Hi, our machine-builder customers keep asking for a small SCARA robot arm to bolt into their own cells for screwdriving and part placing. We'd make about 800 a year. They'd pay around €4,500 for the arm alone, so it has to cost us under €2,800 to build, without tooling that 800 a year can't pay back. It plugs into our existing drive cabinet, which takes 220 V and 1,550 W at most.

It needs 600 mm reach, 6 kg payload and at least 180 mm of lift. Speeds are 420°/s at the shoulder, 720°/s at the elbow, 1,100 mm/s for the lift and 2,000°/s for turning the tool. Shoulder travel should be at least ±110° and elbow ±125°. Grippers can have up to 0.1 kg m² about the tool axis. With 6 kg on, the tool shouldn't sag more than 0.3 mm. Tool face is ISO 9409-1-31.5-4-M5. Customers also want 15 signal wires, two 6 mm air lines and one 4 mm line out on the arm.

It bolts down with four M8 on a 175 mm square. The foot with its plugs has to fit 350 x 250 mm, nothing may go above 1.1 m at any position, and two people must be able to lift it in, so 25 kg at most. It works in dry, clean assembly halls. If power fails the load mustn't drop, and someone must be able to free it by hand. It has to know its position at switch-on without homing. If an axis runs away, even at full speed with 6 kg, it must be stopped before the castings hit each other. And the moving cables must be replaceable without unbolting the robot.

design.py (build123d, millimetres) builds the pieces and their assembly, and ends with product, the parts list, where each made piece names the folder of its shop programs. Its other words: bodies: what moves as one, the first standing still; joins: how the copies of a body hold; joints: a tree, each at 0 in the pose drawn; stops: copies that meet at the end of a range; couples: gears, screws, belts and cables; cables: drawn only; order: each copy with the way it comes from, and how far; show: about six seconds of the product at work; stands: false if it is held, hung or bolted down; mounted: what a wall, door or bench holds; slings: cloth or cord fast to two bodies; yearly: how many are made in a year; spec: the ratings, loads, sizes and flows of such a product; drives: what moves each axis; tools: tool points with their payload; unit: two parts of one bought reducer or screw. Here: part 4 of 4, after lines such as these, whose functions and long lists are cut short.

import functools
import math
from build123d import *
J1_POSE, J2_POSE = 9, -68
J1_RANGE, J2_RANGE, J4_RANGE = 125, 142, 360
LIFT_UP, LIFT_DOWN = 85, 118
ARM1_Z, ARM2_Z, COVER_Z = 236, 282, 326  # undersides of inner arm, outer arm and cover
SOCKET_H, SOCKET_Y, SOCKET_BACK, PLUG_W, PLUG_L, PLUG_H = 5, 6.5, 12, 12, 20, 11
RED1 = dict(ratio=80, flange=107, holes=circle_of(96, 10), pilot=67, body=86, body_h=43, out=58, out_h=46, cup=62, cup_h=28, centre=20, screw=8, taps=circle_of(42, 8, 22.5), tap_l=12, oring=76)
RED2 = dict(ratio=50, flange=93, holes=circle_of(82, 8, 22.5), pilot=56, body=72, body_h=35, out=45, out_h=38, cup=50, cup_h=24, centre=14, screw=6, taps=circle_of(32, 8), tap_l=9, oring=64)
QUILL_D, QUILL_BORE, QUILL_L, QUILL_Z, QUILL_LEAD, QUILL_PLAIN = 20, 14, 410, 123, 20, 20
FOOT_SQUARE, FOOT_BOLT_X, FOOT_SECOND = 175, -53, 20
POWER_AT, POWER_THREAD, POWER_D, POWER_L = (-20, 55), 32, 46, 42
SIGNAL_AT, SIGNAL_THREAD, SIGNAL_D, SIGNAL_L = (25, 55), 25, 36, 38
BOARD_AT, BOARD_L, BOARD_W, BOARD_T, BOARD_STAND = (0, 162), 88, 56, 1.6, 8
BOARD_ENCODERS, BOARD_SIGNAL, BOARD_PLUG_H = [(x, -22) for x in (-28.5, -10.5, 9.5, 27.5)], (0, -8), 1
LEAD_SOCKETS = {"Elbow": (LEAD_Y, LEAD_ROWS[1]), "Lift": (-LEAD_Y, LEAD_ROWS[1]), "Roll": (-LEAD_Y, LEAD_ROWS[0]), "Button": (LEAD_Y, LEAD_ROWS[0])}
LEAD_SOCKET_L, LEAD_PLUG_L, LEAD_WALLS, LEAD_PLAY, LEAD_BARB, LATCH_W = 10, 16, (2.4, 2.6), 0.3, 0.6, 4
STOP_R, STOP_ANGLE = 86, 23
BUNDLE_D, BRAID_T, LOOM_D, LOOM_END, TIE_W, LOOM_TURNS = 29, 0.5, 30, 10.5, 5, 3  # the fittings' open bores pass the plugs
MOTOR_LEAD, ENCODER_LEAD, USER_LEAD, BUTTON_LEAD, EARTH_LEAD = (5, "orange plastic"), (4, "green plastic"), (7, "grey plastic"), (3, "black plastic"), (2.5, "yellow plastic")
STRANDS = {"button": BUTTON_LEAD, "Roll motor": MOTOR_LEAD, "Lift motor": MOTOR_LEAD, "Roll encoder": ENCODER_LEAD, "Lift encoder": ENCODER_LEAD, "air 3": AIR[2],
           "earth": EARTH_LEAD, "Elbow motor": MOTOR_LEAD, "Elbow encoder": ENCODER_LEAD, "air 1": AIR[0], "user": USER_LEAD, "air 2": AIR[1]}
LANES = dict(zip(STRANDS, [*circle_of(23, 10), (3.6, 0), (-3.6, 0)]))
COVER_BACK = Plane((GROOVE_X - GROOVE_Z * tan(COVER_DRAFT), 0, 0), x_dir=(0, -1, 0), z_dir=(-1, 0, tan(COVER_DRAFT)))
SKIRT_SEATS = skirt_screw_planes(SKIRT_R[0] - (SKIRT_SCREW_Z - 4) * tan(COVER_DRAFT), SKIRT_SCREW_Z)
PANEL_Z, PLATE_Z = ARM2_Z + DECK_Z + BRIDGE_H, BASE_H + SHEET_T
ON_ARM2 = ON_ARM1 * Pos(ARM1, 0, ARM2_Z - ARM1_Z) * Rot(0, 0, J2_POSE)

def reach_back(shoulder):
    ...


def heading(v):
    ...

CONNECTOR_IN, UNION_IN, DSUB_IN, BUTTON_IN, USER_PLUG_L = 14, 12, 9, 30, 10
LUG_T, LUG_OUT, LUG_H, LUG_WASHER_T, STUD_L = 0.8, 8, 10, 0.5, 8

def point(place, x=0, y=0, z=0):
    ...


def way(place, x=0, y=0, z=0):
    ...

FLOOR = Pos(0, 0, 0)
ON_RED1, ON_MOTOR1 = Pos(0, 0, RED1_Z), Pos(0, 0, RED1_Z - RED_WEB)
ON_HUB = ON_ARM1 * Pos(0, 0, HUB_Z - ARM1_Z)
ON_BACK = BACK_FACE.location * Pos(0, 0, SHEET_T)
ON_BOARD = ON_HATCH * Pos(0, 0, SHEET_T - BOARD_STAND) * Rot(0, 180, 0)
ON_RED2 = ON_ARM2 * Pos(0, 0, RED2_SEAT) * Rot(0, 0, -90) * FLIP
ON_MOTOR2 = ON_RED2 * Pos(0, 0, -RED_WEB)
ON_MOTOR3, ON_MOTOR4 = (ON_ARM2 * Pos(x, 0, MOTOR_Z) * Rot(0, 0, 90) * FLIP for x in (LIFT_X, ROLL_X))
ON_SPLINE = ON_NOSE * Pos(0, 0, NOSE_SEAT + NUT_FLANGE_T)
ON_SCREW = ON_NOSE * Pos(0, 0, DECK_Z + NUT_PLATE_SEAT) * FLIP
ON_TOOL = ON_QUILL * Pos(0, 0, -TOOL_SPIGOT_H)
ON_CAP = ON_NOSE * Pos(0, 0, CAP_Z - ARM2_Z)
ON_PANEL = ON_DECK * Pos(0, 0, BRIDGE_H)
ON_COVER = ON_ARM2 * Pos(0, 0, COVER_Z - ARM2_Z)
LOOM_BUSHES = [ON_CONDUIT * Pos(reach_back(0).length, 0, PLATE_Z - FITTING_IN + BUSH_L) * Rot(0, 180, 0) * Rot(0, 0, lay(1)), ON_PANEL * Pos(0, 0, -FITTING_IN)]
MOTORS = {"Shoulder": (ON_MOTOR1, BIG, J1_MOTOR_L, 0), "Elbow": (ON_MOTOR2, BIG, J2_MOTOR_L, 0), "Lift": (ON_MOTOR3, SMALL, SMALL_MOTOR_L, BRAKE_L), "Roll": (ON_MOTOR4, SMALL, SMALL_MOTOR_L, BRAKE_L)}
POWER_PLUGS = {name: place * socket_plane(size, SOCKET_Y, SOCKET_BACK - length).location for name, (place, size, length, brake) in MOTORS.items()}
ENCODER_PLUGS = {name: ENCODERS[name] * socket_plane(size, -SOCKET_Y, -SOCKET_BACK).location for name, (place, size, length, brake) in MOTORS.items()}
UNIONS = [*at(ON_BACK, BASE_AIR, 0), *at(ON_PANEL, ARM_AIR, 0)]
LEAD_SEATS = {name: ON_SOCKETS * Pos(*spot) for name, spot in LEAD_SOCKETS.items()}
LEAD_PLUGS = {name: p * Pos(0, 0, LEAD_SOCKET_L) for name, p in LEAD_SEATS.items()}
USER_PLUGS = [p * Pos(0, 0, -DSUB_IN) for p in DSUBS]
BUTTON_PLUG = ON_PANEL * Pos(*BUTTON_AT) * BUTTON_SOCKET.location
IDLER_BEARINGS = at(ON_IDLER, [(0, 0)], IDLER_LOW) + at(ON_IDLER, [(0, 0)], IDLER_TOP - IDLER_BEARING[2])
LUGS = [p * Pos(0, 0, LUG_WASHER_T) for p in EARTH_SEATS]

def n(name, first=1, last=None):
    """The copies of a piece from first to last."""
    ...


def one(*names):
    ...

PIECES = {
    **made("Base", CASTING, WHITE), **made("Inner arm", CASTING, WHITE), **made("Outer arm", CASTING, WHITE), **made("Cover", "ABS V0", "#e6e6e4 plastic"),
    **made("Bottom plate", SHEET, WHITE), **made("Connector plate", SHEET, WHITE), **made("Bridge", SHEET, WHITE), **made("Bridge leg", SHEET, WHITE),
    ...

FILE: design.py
BODIES = {
    "base": one("Base"),
    "shoulder rotor": one("Shoulder rotor", "Key", "Shoulder wave generator", "Wave washer", "Wave screw"),
    "inner arm": [*one("Inner arm", "Shoulder flexspline", "Shoulder hub", "Hub dowel", "Elbow flexspline"), *n("Hub screw", 1, 8), *n("Arm screw", 1, 4), *n("Output screw", 1, 8),
                  "Stop pad-1", "Pad screw-1"],
    "outer arm": [
        *one("Outer arm", "Elbow circular spline", "Elbow O-ring", "Elbow motor", "Elbow encoder", "Lift motor", "Lift brake", "Lift encoder", "Roll motor", "Roll brake", "Roll encoder", "Idler housing",
             "Lift belt", "Short roll belt", "Long roll belt", "Spline nut ring", "Screw nut ring", "Nut plate", "Bridge", "Bridge leg", "Brake button", "Button nut", "Cover", "Bellows", "Swivel base"),
        *n("Motor screw", 5, 8), *n("Reducer screw", 11, 18), *n("Drive plate", 1, 2), *n("Slot washer", 1, 10), *n("Slot screw", 1, 10), *n("Tension pin", 1, 3), *n("Tension screw", 1, 3),
        *n("Drive screw", 1, 8), "Motor plug-2", *n("Braked motor plug", 1, 2), *n("Encoder plug", 2, 4), *n("Idler outer ring", 1, 2), *n("Plate dowel", 1, 2), *n("Nut plate screw", 1, 4), *n("Ring screw", 1, 12),
        *n("Bellows clamp", 1, 2), *n("Bellows screw", 1, 4), *n("Bridge screw", 1, 4), *n("Clinch nut", 1, 10), *n("Panel screw", 1, 2), *n("Cover screw", 1, 12),
        *n("Air union 6", 3, 4), *n("Union nut 6", 3, 4), *n("User connector screw", 3, 4), *n("User connector nut", 3, 4), *n("Tension nut", 1, 3),
        *n("Earth washer", 2, 3), *n("Earth lug", 2, 3), *n("Earth screw", 2, 3), "Earth washer-5", "Earth lug-5", "Earth stud-2", "Earth nut-2",
        "Air union 4-2", "Union nut 4-2", "User connector-2", "User plug-2", "Motor O-ring-2", "Conduit locknut-2", "Loom bush-2",
        *one("Buffer", "Buffer pin", "Idler plate", "Bearing spring", "Button plug"), *n("Lift buffer", 1, 2)],
    "elbow rotor": [*one("Elbow rotor", "Elbow wave generator"), "Key-2", "Wave washer-2", "Wave screw-2"],
    "lift rotor": one("Lift rotor", "Lift pulley", "Pulley set screw", "Pulley key", "Pulley washer", "Pulley end screw"),
    "screw nut": [*one("Screw nut", "Screw pulley"), *n("Pulley screw", 5, 8)],
    "roll rotor": [*one("Roll rotor", "Roll pulley"), "Pulley set screw-2", "Pulley key-2", "Pulley washer-2", "Pulley end screw-2"],
    "idler": [*one("Idler shaft", "Idler spacer", "Idler washer", "Idler screw", "Idler pulley", "Idler set screw", "Idler pinion", "Pinion screw"), *n("Idler inner ring", 1, 2),
              "Key-3", "Pulley key-3", "Wave washer-3"],
    "spline nut": [*one("Spline nut", "Spline pulley"), *n("Pulley screw", 1, 4)],
    "quill": [*one("Quill", "Tool flange", "Stop coupling", "Quill extension", "Cap inner ring", "Bearing nut", "Tool flange screw"), *n("Coupling screw", 1, 4), *n("Cone screw", 1, 2)],
    "bellows cap": [*one("Bellows cap", "Bearing holder", "Cap outer ring"), *n("Cap screw", 1, 4)],
    "conduit swivel": one("Swivel sleeve"),
}


def hinge(name, on, moves, place, **more):
    return {"name": name, "type": "hinge", "on": on, "moves": moves, "at": point(place), "axis": [0, 0, 1], **more}


# The ranges are each axis's own. The controller's keep-out zone holds the elbow within 130 degrees while the shoulder is past 80 to the same side;
# beyond that the tool flange would reach the base, and the cover the conduit.
JOINTS = [
    hinge("shoulder", "base", "inner arm", ON_HUB, range=[-J1_RANGE - J1_POSE, J1_RANGE - J1_POSE]),
    hinge("elbow", "inner arm", "outer arm", ON_RED2, range=[-J2_RANGE - J2_POSE, J2_RANGE - J2_POSE]),
    hinge("roll", "outer arm", "spline nut", ON_SPLINE, range=[-J4_RANGE, J4_RANGE]),
    {"name": "lift", "type": "slide", "on": "spline nut", "moves": "quill", "at": point(ON_SPLINE), "axis": [0, 0, 1], "range": [-LIFT_DOWN, LIFT_UP]},
    hinge("shoulder rotor", "base", "shoulder rotor", ON_MOTOR1), hinge("elbow rotor", "outer arm", "elbow rotor", ON_MOTOR2),
    hinge("screw nut", "outer arm", "screw nut", ON_SCREW), hinge("lift rotor", "outer arm", "lift rotor", ON_MOTOR3),
    hinge("idler", "outer arm", "idler", IDLER_BEARINGS[0]), hinge("roll rotor", "outer arm", "roll rotor", ON_MOTOR4),
    hinge("cap bearing", "quill", "bellows cap", ON_CAP), hinge("conduit swivel", "outer arm", "conduit swivel", ON_PANEL, range=[-235, 105]),
]


# ---------------------------------------------------------------- order of assembly
def put(copies, start=(0, 0, 1), travel=40):
    return {"put": [copies] if isinstance(copies, str) else copies, "from": list(start), "travel": travel}


def group(name, first, *steps):
    return {"group": name, "steps": [{"put": [first] if isinstance(first, str) else first}, *steps]}


def laid(copy, how="wound"):
    return {"put": [copy], "in_place": how}


BELOW, BEHIND, BEFORE, BACK_OUT, BACK_IN = (0, 0, -1), (1, 0, 0), (-1, 0, 0), way(ON_BACK, z=1), way(ON_BACK, z=-1)
AHEAD, ASTERN, LEFT, RIGHT = way(ON_ARM2, x=1), way(ON_ARM2, x=-1), way(ON_ARM2, y=1), way(ON_ARM2, y=-1)
GROOVE_OUT, GROOVE_IN = (way(ON_COVER * COVER_BACK.location, z=z) for z in (1, -1))


def strain_wave_steps(axis, k, motor_side, ring_screws, key_side):
    output_side = [-v for v in motor_side]
    return [group(f"{axis} servo", one(f"{axis} motor", f"{axis} rotor", f"{axis} encoder"), put(f"Key-{k}", key_side, 10), put(f"Motor O-ring-{k}", output_side)),
            put(f"@{axis} servo", motor_side, 80), put(n("Motor screw", 4 * k - 3, 4 * k), motor_side, 130), put(f"{axis} wave generator-1", output_side, 80),
            put(f"Wave washer-{k}", output_side), put(f"Wave screw-{k}", output_side), put(f"{axis} O-ring-1", output_side),
            put(one(f"{axis} circular spline", f"{axis} flexspline"), output_side, 80), put(ring_screws, output_side, 70)]


def drive_steps(k, name, first, last):
    """The pin goes in with its own drive, so that none stands in the way of an earlier tension screw."""
    return [put(f"Tension pin-{k}"), put(f"@{name}", travel=130), put(n("Slot washer", first, last)), put(n("Slot screw", first, last)),
            put(f"Tension screw-{k}", ASTERN, 20), put(f"Tension nut-{k}", ASTERN, 10)]


def servo_unit(k, axis):
    return group(f"{axis} unit", f"Drive plate-{k}", put(one(*[f"{axis} {part}" for part in ("motor", "rotor", "brake", "encoder")])), put(n("Drive screw", 2 * k + 3, 2 * k + 4), travel=140),
                 put(f"Pulley key-{k}", LEFT, 10), put(f"{axis} pulley-1", BELOW), put(f"Pulley washer-{k}", BELOW, 10), put(f"Pulley end screw-{k}", BELOW, 15), put(f"Pulley set screw-{k}", LEFT, 12))


def earth_steps(k, holder, side=(0, 0, 1)):
    return [put(copy, side, 20) for copy in (f"Earth washer-{k}", f"Earth lug-{k}", holder)]


ORDER = [
    {"put": ["Base-1"]},
    group("shoulder drive", "Shoulder flange-1", *strain_wave_steps("Shoulder", 1, BELOW, n("Reducer screw", 1, 10), BEHIND)),
    put("@shoulder drive", travel=150), put(n("Flange screw", 1, 8), travel=60), put(n("Stop bush", 1, 2)), put(n("Stop screw", 1, 2)),
    put(one("Motor plug", "Encoder plug"), BEHIND, 10), *earth_steps(1, "Earth screw-1", BELOW),
    put("Shoulder hub-1"), put(n("Hub screw", 1, 8)), put("Hub dowel-1"),
    group("inner arm", "Inner arm-1", put("Stop pad-1", BELOW), put("Pad screw-1", BELOW)), put("@inner arm", travel=70), put(n("Arm screw", 1, 4)),
    group("idler unit", "Idler housing-1", put(["Idler inner ring-1", "Idler outer ring-1"], BELOW, 15), put("Idler spacer-1", travel=70), put("Bearing spring-1", travel=15),
          put(["Idler inner ring-2", "Idler outer ring-2"], travel=15), put("Idler plate-1", BELOW), put(n("Drive screw", 1, 4), travel=80),
          group("idler wheels", "Idler shaft-1", put(["Key-3", "Pulley key-3"], AHEAD, 10), put("Idler pulley-1", BELOW, 60), put("Idler pinion-1", BELOW), put("Idler washer-1", BELOW, 10),
                put("Pinion screw-1", BELOW, 15), put("Idler set screw-1", AHEAD, 12)),
          put("@idler wheels", BELOW, 80), put("Wave washer-3", travel=10), put("Idler screw-1", travel=20), laid("Short roll belt-1")),
    servo_unit(1, "Lift"), servo_unit(2, "Roll"),
    group("quill unit", "Nut plate-1", put(one("Screw nut ring", "Screw nut", "Quill"), travel=240), put(n("Ring screw", 7, 12)), put("Screw pulley-1", BELOW, 230), put(n("Pulley screw", 5, 8), BELOW),
          laid("Lift belt-1")),
    group("user panel", "Bridge-1", put(n("Clinch nut", 1, 4), BELOW, 10), put(n("Clinch nut", 5, 8), GROOVE_IN, 10), put("Earth stud-2", travel=15), *earth_steps(5, "Earth nut-2", BELOW),
          put(one("Swivel base", "Swivel sleeve")), put("Conduit locknut-2", BELOW, 20), put("Brake button-1"), put("Button nut-1", BELOW),
          put([*n("Air union 6", 3, 4), "Air union 4-2", "User connector-2"]), put([*n("Union nut 6", 3, 4), "Union nut 4-2"], BELOW, 20), put(n("User connector screw", 3, 4)),
          put(n("User connector nut", 3, 4), BELOW, 15)),
    group("front leg", "Bridge leg-1", put(n("Clinch nut", 9, 10), BELOW, 10)),
    group("outer arm", "Outer arm-1", put(n("Plate dowel", 1, 2)), put("Buffer pin-1", BELOW), put("Buffer-1", BELOW),
          *strain_wave_steps("Elbow", 2, (0, 0, 1), n("Reducer screw", 11, 18), RIGHT),
          put(one("Spline nut ring", "Spline nut"), travel=140), put(n("Ring screw", 1, 6), travel=120), put("Spline pulley-1", travel=90), put(n("Pulley screw", 1, 4), travel=90),
          # Each endless belt is hung on its large pulley, and looped onto the small one as that drive is lowered, slid toward it in its slots
          laid("Long roll belt-1"), *drive_steps(1, "idler unit", 1, 4),
          put("@quill unit", travel=260), put(n("Nut plate screw", 1, 4)), *drive_steps(2, "Lift unit", 5, 7), *drive_steps(3, "Roll unit", 8, 10)),
    put("@outer arm", travel=60), put(n("Output screw", 1, 8), BELOW),
    put("Lift buffer-1", BELOW, 120), put("Lift buffer-2", travel=170), put("Tool flange-1", BELOW, 20), put("Stop coupling-1"), put("Quill extension-1"),
    put(n("Cone screw", 1, 2), LEFT, 30), put(["Tool flange screw-1", *n("Coupling screw", 1, 4)], LEFT, 30),
    group("cap bearing", "Bearing holder-1", put(one("Cap inner ring", "Cap outer ring"), travel=10)), put("@cap bearing"), put("Bearing nut-1", travel=15),
    *earth_steps(2, "Earth screw-2"), put("@front leg"), put(n("Bridge screw", 3, 4)), put("@user panel", travel=300), put(n("Bridge screw", 1, 2)), put(n("Panel screw", 1, 2)),
    group("connector panel", "Connector plate-1", put("Earth stud-1", BACK_OUT, 15), *earth_steps(4, "Earth nut-1", BACK_IN), put("Conduit fitting-1"),
          group("socket panel", "Plug bracket-1", put("Earth stud-3", BEHIND, 15), put("Earth stud-4", BEFORE, 15), *earth_steps(6, "Earth nut-3", BEFORE),
                put([f"{name} lead socket-1" for name in LEAD_SOCKETS], BEHIND, 20)),
          put("@socket panel", BELOW, 15), put("Conduit locknut-1", BELOW, 15),
          put([*one("Power connector", "Signal connector", "Air union 4", "User connector"), *n("Air union 6", 1, 2)], BACK_OUT, 25),
          put([*one("Power locknut", "Signal locknut", "Union nut 4"), *n("Union nut 6", 1, 2)], BACK_IN, 20), put(n("User connector screw", 1, 2), BACK_OUT, 15),
          put(n("User connector nut", 1, 2), BACK_IN, 15)),
    put("@connector panel", BEHIND, 130), put(n("Plate screw", 1, 4)), put(n("Plate screw", 5, 8), BACK_OUT),
    # The cable unit comes tested and with all its plugs and lugs, which go through the fittings one after the other. Its arm end goes in here;
    # the hood is fed over its free end, which is then snapped into the base's fitting and plugged in through the hatch
    put("Cable unit-1", travel=60), put("Loom bush-2", BELOW, 25),
    put(["Motor plug-2", "Encoder plug-2"], RIGHT, 12), put([*n("Braked motor plug", 1, 2), *n("Encoder plug", 3, 4)], LEFT, 12), put(["Button plug-1", "User plug-2"], BELOW, 12), *earth_steps(3, "Earth screw-3"),
    group("hood", "Cover-1", put("Bellows-1"), put("Bellows clamp-1", LEFT, 50), put("Bellows clamp-2", RIGHT, 50), put(n("Bellows screw", 1, 4), BELOW, 20)),
    put("@hood", travel=560), put(n("Cover screw", 1, 4)), put(n("Cover screw", 5, 8), GROOVE_OUT, 15),
    *[put(f"Cover screw-{9 + k}", way(ON_COVER * s.location, z=1), 15) for k, s in enumerate(SKIRT_SEATS)],
    put("Bellows cap-1"), put(n("Cap screw", 1, 4)), put("Loom bush-1", BELOW, 25),
    *earth_steps(7, "Earth nut-4", BEHIND), put("User plug-1", BACK_IN, 12), put([f"{name} lead plug-1" for name in LEAD_SOCKETS], BEHIND, 70),
    group("battery unit", "Battery hatch-1", put(n("Board standoff", 1, 4), BACK_OUT, 15), put("Battery board-1", BACK_IN, 15), put(n("Board screw", 1, 4), BACK_IN, 15)),
    put("@battery unit", BACK_OUT), put(n("Hatch screw", 1, 2), BACK_OUT, 20),
    put("Bottom plate-1", BELOW, 15), put(n("Bottom screw", 1, 4), BELOW, 15), put(n("Foot washer", 1, 4)), put(n("Foot bolt", 1, 4)),
]


# ---------------------------------------------------------------- cables
CRIMP = 1  # how far a lead goes into its plug


def lead(d, finish, place, corners, body):
    """A lead along straight runs, with bends of four diameters' radius."""
    corners = [Vector(c) for c in corners]
    runs = [(b - a).normalized() for a, b in zip(corners, corners[1:])]
    stations = [(corners[0], runs[0])]
    for corner, a, b in zip(corners[1:], runs, runs[1:]):
        angle = math.radians(a.get_angle(b))
        r, middle = 4 * d, (a + b).normalized()
        stations += [(corner - a * r * math.tan(angle / 2), a), (corner + (b - a).normalized() * r * (1 / math.cos(angle / 2) - 1), middle), (corner + b * r * math.tan(angle / 2), b)][::1 if angle > 1.2 else 2]
    stations.append((corners[-1], runs[-1]))
    return {"d": d, "finish": finish, "through": [[body, point(place, *p), way(place, *w)] for p, w in stations]}


def on_arm(place, x=0, y=0, z=0):
    return tuple((ON_ARM2.inverse() * place * Pos(x, y, z)).position)


def plug_end(place):
    return place * Pos(PLUG_L / 2 - CRIMP, 0, PLUG_H / 2)


LOOM_TOP, LOOM_FOOT = PANEL_Z + LOOM_END + CRIMP - ARM2_Z, PLATE_Z + LOOM_END + CRIMP


def down_to(strand, end, clear=45):
    """In the outer arm, from the loom down to a plug or lug."""
    x, y, z = end
    return lead(*STRANDS[strand], ON_ARM2, [(*LANES[strand], LOOM_TOP), (*LANES[strand], LOOM_TOP - 72), (x, y, z + clear), end], "outer arm")


def up_to(strand, end, low):
    """In the outer arm, from the loom in a loop up to the user panel."""
    return lead(*STRANDS[strand], ON_ARM2, [(*LANES[strand], LOOM_TOP), (*LANES[strand], low), (*end[:2], low), end], "outer arm")


# Each lead's way through the base: where its first straight run ends (z if it starts downward, else x), its corners, and the x at which its last run begins.
# The loops let each plug come out to the hatch, the hatch 100 out, and the connector plate 130 out with the robot bolted down
WAYS = {
    "Shoulder motor": (13, (96, 69, 13), (106, -72, 37), 146), "Shoulder encoder": (32, (115, 59, 28), (137, 61, 171), 156), "signal": (143, (141, 52, 116), (80, 41, 95), 124),
    "Elbow motor": (103, (179, 62, 98), 149), "Lift motor": (99, (162, -69, 99), 155), "Roll motor": (130, (143, -67, 108), 164), "button": (159, (168, 33, 146), 149),
    "Elbow socket": (48, (124, -10, 85), 157), "Lift socket": (46, 135), "Roll socket": (60, 88), "Button socket": (79, 132),
    "Elbow encoder": (174, (125, 25, 85), (162, 57, 124), 141), "Lift encoder": (106, (136, -51, 113), 149), "Roll encoder": (90, (170, -56, 90), 143),
    "base earth": (30, (98, -49, 37), 114), "plate earth": (146, 155), "bracket earth": (71, 159), "earth": (151, (136, 31, 133), 147),
    "user": (192, 122), "air 1": (185, (160, 27, 116), 118), "air 2": (193, 111), "air 3": (190, 121),
}


def base_run(name, kind, start, end, down=False):
    first, *corners, last = WAYS[name]
    return lead(*kind, FLOOR, [start, (*start[:2], first) if down else (first, *start[1:]), *corners, (last, *end[1:]), end], "base")


def back_to(strand, end):
    """In the base, from the loom to a plug or lug."""
    return base_run(strand, STRANDS[strand], (*point(LOOM_BUSHES[0], *LANES[strand])[:2], LOOM_FOOT), end, down=True)


def over_bracket(name, strand):
    """From the loom to its plug, and from that plug's socket to the power connector."""
    return [back_to(strand, point(LEAD_PLUGS[name], z=LEAD_PLUG_L - CRIMP)),
            base_run(f"{name} socket", STRANDS[strand], point(LEAD_SEATS[name], z=CRIMP - LEAD_SOCKET_L), power_pin(name))]


def power_pin(name):
    y, z = POWER_PINS[name]
    return point(ON_BACK, POWER_AT[0] + y, POWER_AT[1] + z, CRIMP - CONNECTOR_IN)


ENCODER_SOCKETS = [point(ON_BOARD, x, y, BOARD_T + BOARD_PLUG_H) for x, y in BOARD_ENCODERS]
J1_POWER, J1_ENCODER = point(plug_end(POWER_PLUGS["Shoulder"])), point(plug_end(ENCODER_PLUGS["Shoulder"]))
POWER_PINS = {"Shoulder": (0, -10), "Elbow": (4, 9), "Lift": (-4, 9), "Roll": (-3, 0), "Button": (5, 0), "base": (-9, -7), "plate": (-12, 2), "bracket": (10, -6)}
BASE_LUG, PLATE_LUG, BRACKET_LUG, LOOM_LUG = (point(LUGS[k], LUG_OUT, 0, LUG_H) for k in (0, 3, 5, 6))
BOND_LUG, ARM_LUG, PANEL_LUG = (on_arm(LUGS[k], LUG_OUT, 0, LUG_H) for k in (1, 2, 4))
BUTTON_END = on_arm(plug_end(BUTTON_PLUG))
BOARD_OUT, SIGNAL_IN = point(ON_BOARD, *BOARD_SIGNAL, BOARD_T + BOARD_PLUG_H), point(ON_BACK, *SIGNAL_AT, CRIMP - CONNECTOR_IN)
# Rails, all from the cabinet (200 to 220 V AC, 1550 W), which holds the fuses and each drive's overload trip, and whose two-channel stop circuit cuts motor power and drops the brakes:
#   motor phases 200 V, by the power connector (10 A a pole): shoulder 2.4 A rated and 7.2 A peak, elbow 1.5 and 4.5 A, lift and roll 1.1 and 3.3 A, each from its own servo drive on 4 x 0.5 mm2;
#     the three leads to the outer arm plug into sockets of three codings on the bracket in the base, and the button's lead into a smaller one;
#     power, encoder and button plugs all differ, and in the outer arm the leads are cut so that no two like plugs can change places
#   24 V 0.7 A, by the power connector: the lift and roll brakes (0.3 A each, a pair in the motor's lead) from the brake outputs, and the release button with its lamp on a safe input
#   5 V 0.5 A, by the signal connector and the battery board: four absolute encoders, each with its data pair to its drive
#   3.6 V 0.2 mA, from the lithium cell on the battery board, behind a diode and 100 ohms: the encoders' turn counters
#   protective earth, by the power connector: a lead each to the lugs on base, connector plate and plug bracket, from a second stud of the bracket through the loom to outer arm and bridge,
#     all on serrated washers and bare or masked spots, and each motor's frame
#   user lines, 15 x 24 AWG, 30 V 0.5 A, and three air tubes of 0.59 MPa: from the connector plate to the user panel
# Between base and outer arm all of them run on unbroken inside the conduit, where they are drawn as part of the cable unit
CABLES = [
    base_run("Shoulder motor", MOTOR_LEAD, J1_POWER, power_pin("Shoulder"), down=True), base_run("Shoulder encoder", ENCODER_LEAD, J1_ENCODER, ENCODER_SOCKETS[0], down=True),
    base_run("signal", (6, "green plastic"), BOARD_OUT, SIGNAL_IN), base_run("base earth", EARTH_LEAD, BASE_LUG, power_pin("base"), down=True),
    base_run("plate earth", EARTH_LEAD, PLATE_LUG, power_pin("plate")), base_run("bracket earth", EARTH_LEAD, BRACKET_LUG, power_pin("bracket")),
    *[cable for name, strand in zip(LEAD_SOCKETS, ("Elbow motor", "Lift motor", "Roll motor", "button")) for cable in over_bracket(name, strand)],
    back_to("earth", LOOM_LUG), back_to("user", point(USER_PLUGS[0], z=CRIMP - USER_PLUG_L)),
    *[back_to(f"{axis} encoder", end) for axis, end in zip(("Elbow", "Roll", "Lift"), ENCODER_SOCKETS[1:])],
    *[back_to(f"air {k + 1}", point(p, z=-UNION_IN)) for k, p in enumerate(UNIONS[:3])],
    *[down_to(f"{axis} motor", on_arm(plug_end(POWER_PLUGS[axis])), clear) for axis, clear in (("Elbow", 70), ("Lift", 85), ("Roll", 85))],
    *[down_to(f"{axis} encoder", on_arm(plug_end(ENCODER_PLUGS[axis]))) for axis in ("Elbow", "Lift", "Roll")],
    down_to("earth", ARM_LUG, 30), lead(*EARTH_LEAD, ON_ARM2, [PANEL_LUG, (*PANEL_LUG[:2], 280), (*BOND_LUG[:2], 110), BOND_LUG], "outer arm"),
    lead(*BUTTON_LEAD, ON_ARM2, [(*LANES["button"], LOOM_TOP), (*LANES["button"], BUTTON_END[2]), BUTTON_END], "outer arm"),
    up_to("user", on_arm(USER_PLUGS[1], z=CRIMP - USER_PLUG_L), 265), *[up_to(f"air {k + 1}", on_arm(p, z=-UNION_IN), low) for k, (p, low) in enumerate(zip(UNIONS[3:], (268, 258, 250)))],
]


def pose(shoulder, elbow, lift, roll, seconds):
    swivel = heading(reach_back(shoulder)) - heading(reach_back(0)) - shoulder - elbow
    return {"move": {"shoulder": shoulder, "elbow": elbow, "lift": lift, "roll": roll, "cap bearing": -roll, "conduit swivel": round(swivel, 1)}, "seconds": seconds}


product = {
    "name": "Four-axis SCARA robot, 600 mm reach, 6 kg",
    "yearly": 800,
    "pieces": PIECES,
    "bodies": BODIES,
    "joins": [
        ["Hub dowel-1", "Shoulder hub-1", "press"], *[[pin, "Outer arm-1", "press"] for pin in n("Tension pin", 1, 3) + n("Plate dowel", 1, 2)],
        *[[nut, "Bridge-1", "press"] for nut in n("Clinch nut", 1, 8)], *[[nut, "Bridge leg-1", "press"] for nut in n("Clinch nut", 9, 10)],
        *[[post, "Battery hatch-1", "press"] for post in n("Board standoff", 1, 4)], ["Earth stud-1", "Connector plate-1", "press"], ["Earth stud-2", "Bridge-1", "press"],
        *[[stud, "Plug bracket-1", "press"] for stud in n("Earth stud", 3, 4)],
        *[[f"{name} lead socket-1", other, "snap"] for name in LEAD_SOCKETS for other in ("Plug bracket-1", f"{name} lead plug-1")],
        # The plugs are pushed in and latched
        *[[plug, f"{axis} motor-1", "press"] for plug, axis in zip(n("Motor plug", 1, 2) + n("Braked motor plug", 1, 2), MOTORS)],
        *[[plug, f"{axis} encoder-1", "press"] for plug, axis in zip(n("Encoder plug", 1, 4), MOTORS)],
        ["Button plug-1", "Brake button-1", "press"], *[[f"User plug-{k}", f"User connector-{k}", "press"] for k in (1, 2)],
        ["Idler outer ring-1", "Idler housing-1", "press"], ["Buffer pin-1", "Outer arm-1", "press"], ["Buffer-1", "Buffer pin-1", "press"],
        ["Lift buffer-1", "Spline nut ring-1", "press"], ["Lift buffer-2", "Screw nut ring-1", "press"],
        ["Tool flange-1", "Quill-1", "clamp"], ["Stop coupling-1", "Quill-1", "clamp"], ["Stop coupling-1", "Quill extension-1", "clamp"],
        ["Cable unit-1", "Conduit fitting-1", "snap"], ["Cable unit-1", "Swivel sleeve-1", "snap"], ["Loom bush-1", "Conduit fitting-1", "press"], ["Loom bush-2", "Swivel base-1", "press"],
    ],
    "joints": JOINTS,
    "stops": [{"joint": "lift", "at": LIFT_UP, "between": ["Tool flange-1", "Lift buffer-1"]}, {"joint": "lift", "at": -LIFT_DOWN, "between": ["Stop coupling-1", "Lift buffer-2"]}],
    "couples": [
        {"follows": "shoulder rotor", "drive": "shoulder", "ratio": -RED1["ratio"], "between": one("Shoulder wave generator", "Shoulder flexspline"), "unit": True},
        {"follows": "elbow rotor", "drive": "elbow", "ratio": RED2["ratio"], "between": one("Elbow wave generator", "Elbow flexspline"), "unit": True},
        {"follows": "screw nut", "drive": "lift", "ratio": -360 / QUILL_LEAD, "between": one("Screw nut", "Quill"), "unit": True},
        {"follows": "lift rotor", "drive": "screw nut", "between": one("Lift pulley", "Screw pulley"), "belt": "Lift belt-1"},
        {"follows": "idler", "drive": "roll", "between": one("Idler pinion", "Spline pulley"), "belt": "Long roll belt-1"},
        {"follows": "roll rotor", "drive": "idler", "between": one("Roll pulley", "Idler pulley"), "belt": "Short roll belt-1"},
    ],
    # Each is its motor's torque times the ratio, with 75% left after a strain wave and 86 to 90% after belts; the shoulder's peak is its reducer's limit.
    # The controller slows the elbow toward each end of its range; its buffer is for a slow overrun, and after a crash cap and pin are renewed.
    # Roll has a brake too, or the load would wind the quill down through the braked screw nut.
    "drives": [
        {"joint": "shoulder", "by": one("Shoulder motor", "Shoulder rotor"), "rated": 76, "peak": 178, "speed": 420},
        {"joint": "elbow", "by": one("Elbow motor", "Elbow rotor"), "rated": 24, "peak": 72, "speed": 720},
        {"joint": "lift", "by": one("Lift motor", "Lift rotor"), "rated": 130, "peak": 385, "speed": 1100, "brake": True, "with": "roll"},
        {"joint": "roll", "by": one("Roll motor", "Roll rotor"), "rated": 3.7, "peak": 11, "speed": 2000, "brake": True},
    ],
    "tools": [{"on": "Tool flange-1", "at": point(ON_TOOL), "payload_kg": 6}],
    # Only the conduit turns with the swivel's sleeve; the loom in it is gripped in both fittings and twists between them
    "slings": [["Bellows-1", "outer arm", "bellows cap"], ["Cable unit-1", "base", "conduit swivel"]],
    "cables": CABLES,
    "order": ORDER,
    "show": [pose(-40, 10, 70, 0, 0.7), pose(-40, 10, -105, 0, 0.6), pose(-40, 10, 70, 0, 0.6), pose(40, 135, 70, 180, 1.4),
             pose(40, 135, -105, 180, 0.6), pose(40, 135, 70, 180, 0.6), pose(0, 0, 0, 0, 1.4)],
    "stands": False,
    # The foot bolts go on into the table's threads
    "mounted": ["Base-1", *n("Foot bolt", 1, 4)],
    "spec": {"grams": 19500, "volts": 220, "watts": 1550, "mates": [["Base-1", f"holes {FOOT_SQUARE}"]],
             # the quill's push, and the blows of an overrun on the shoulder's stop and on the elbow's buffer
             "loads": [{"on": "Tool flange-1", "newtons": 100, "way": [0, 0, 1]}, {"on": "Stop bush-1", "newtons": 15000, "way": way(Rot(0, 0, STOP_ANGLE), y=-1)},
                       {"on": "Buffer pin-1", "newtons": 6000, "way": LEFT}]},
}
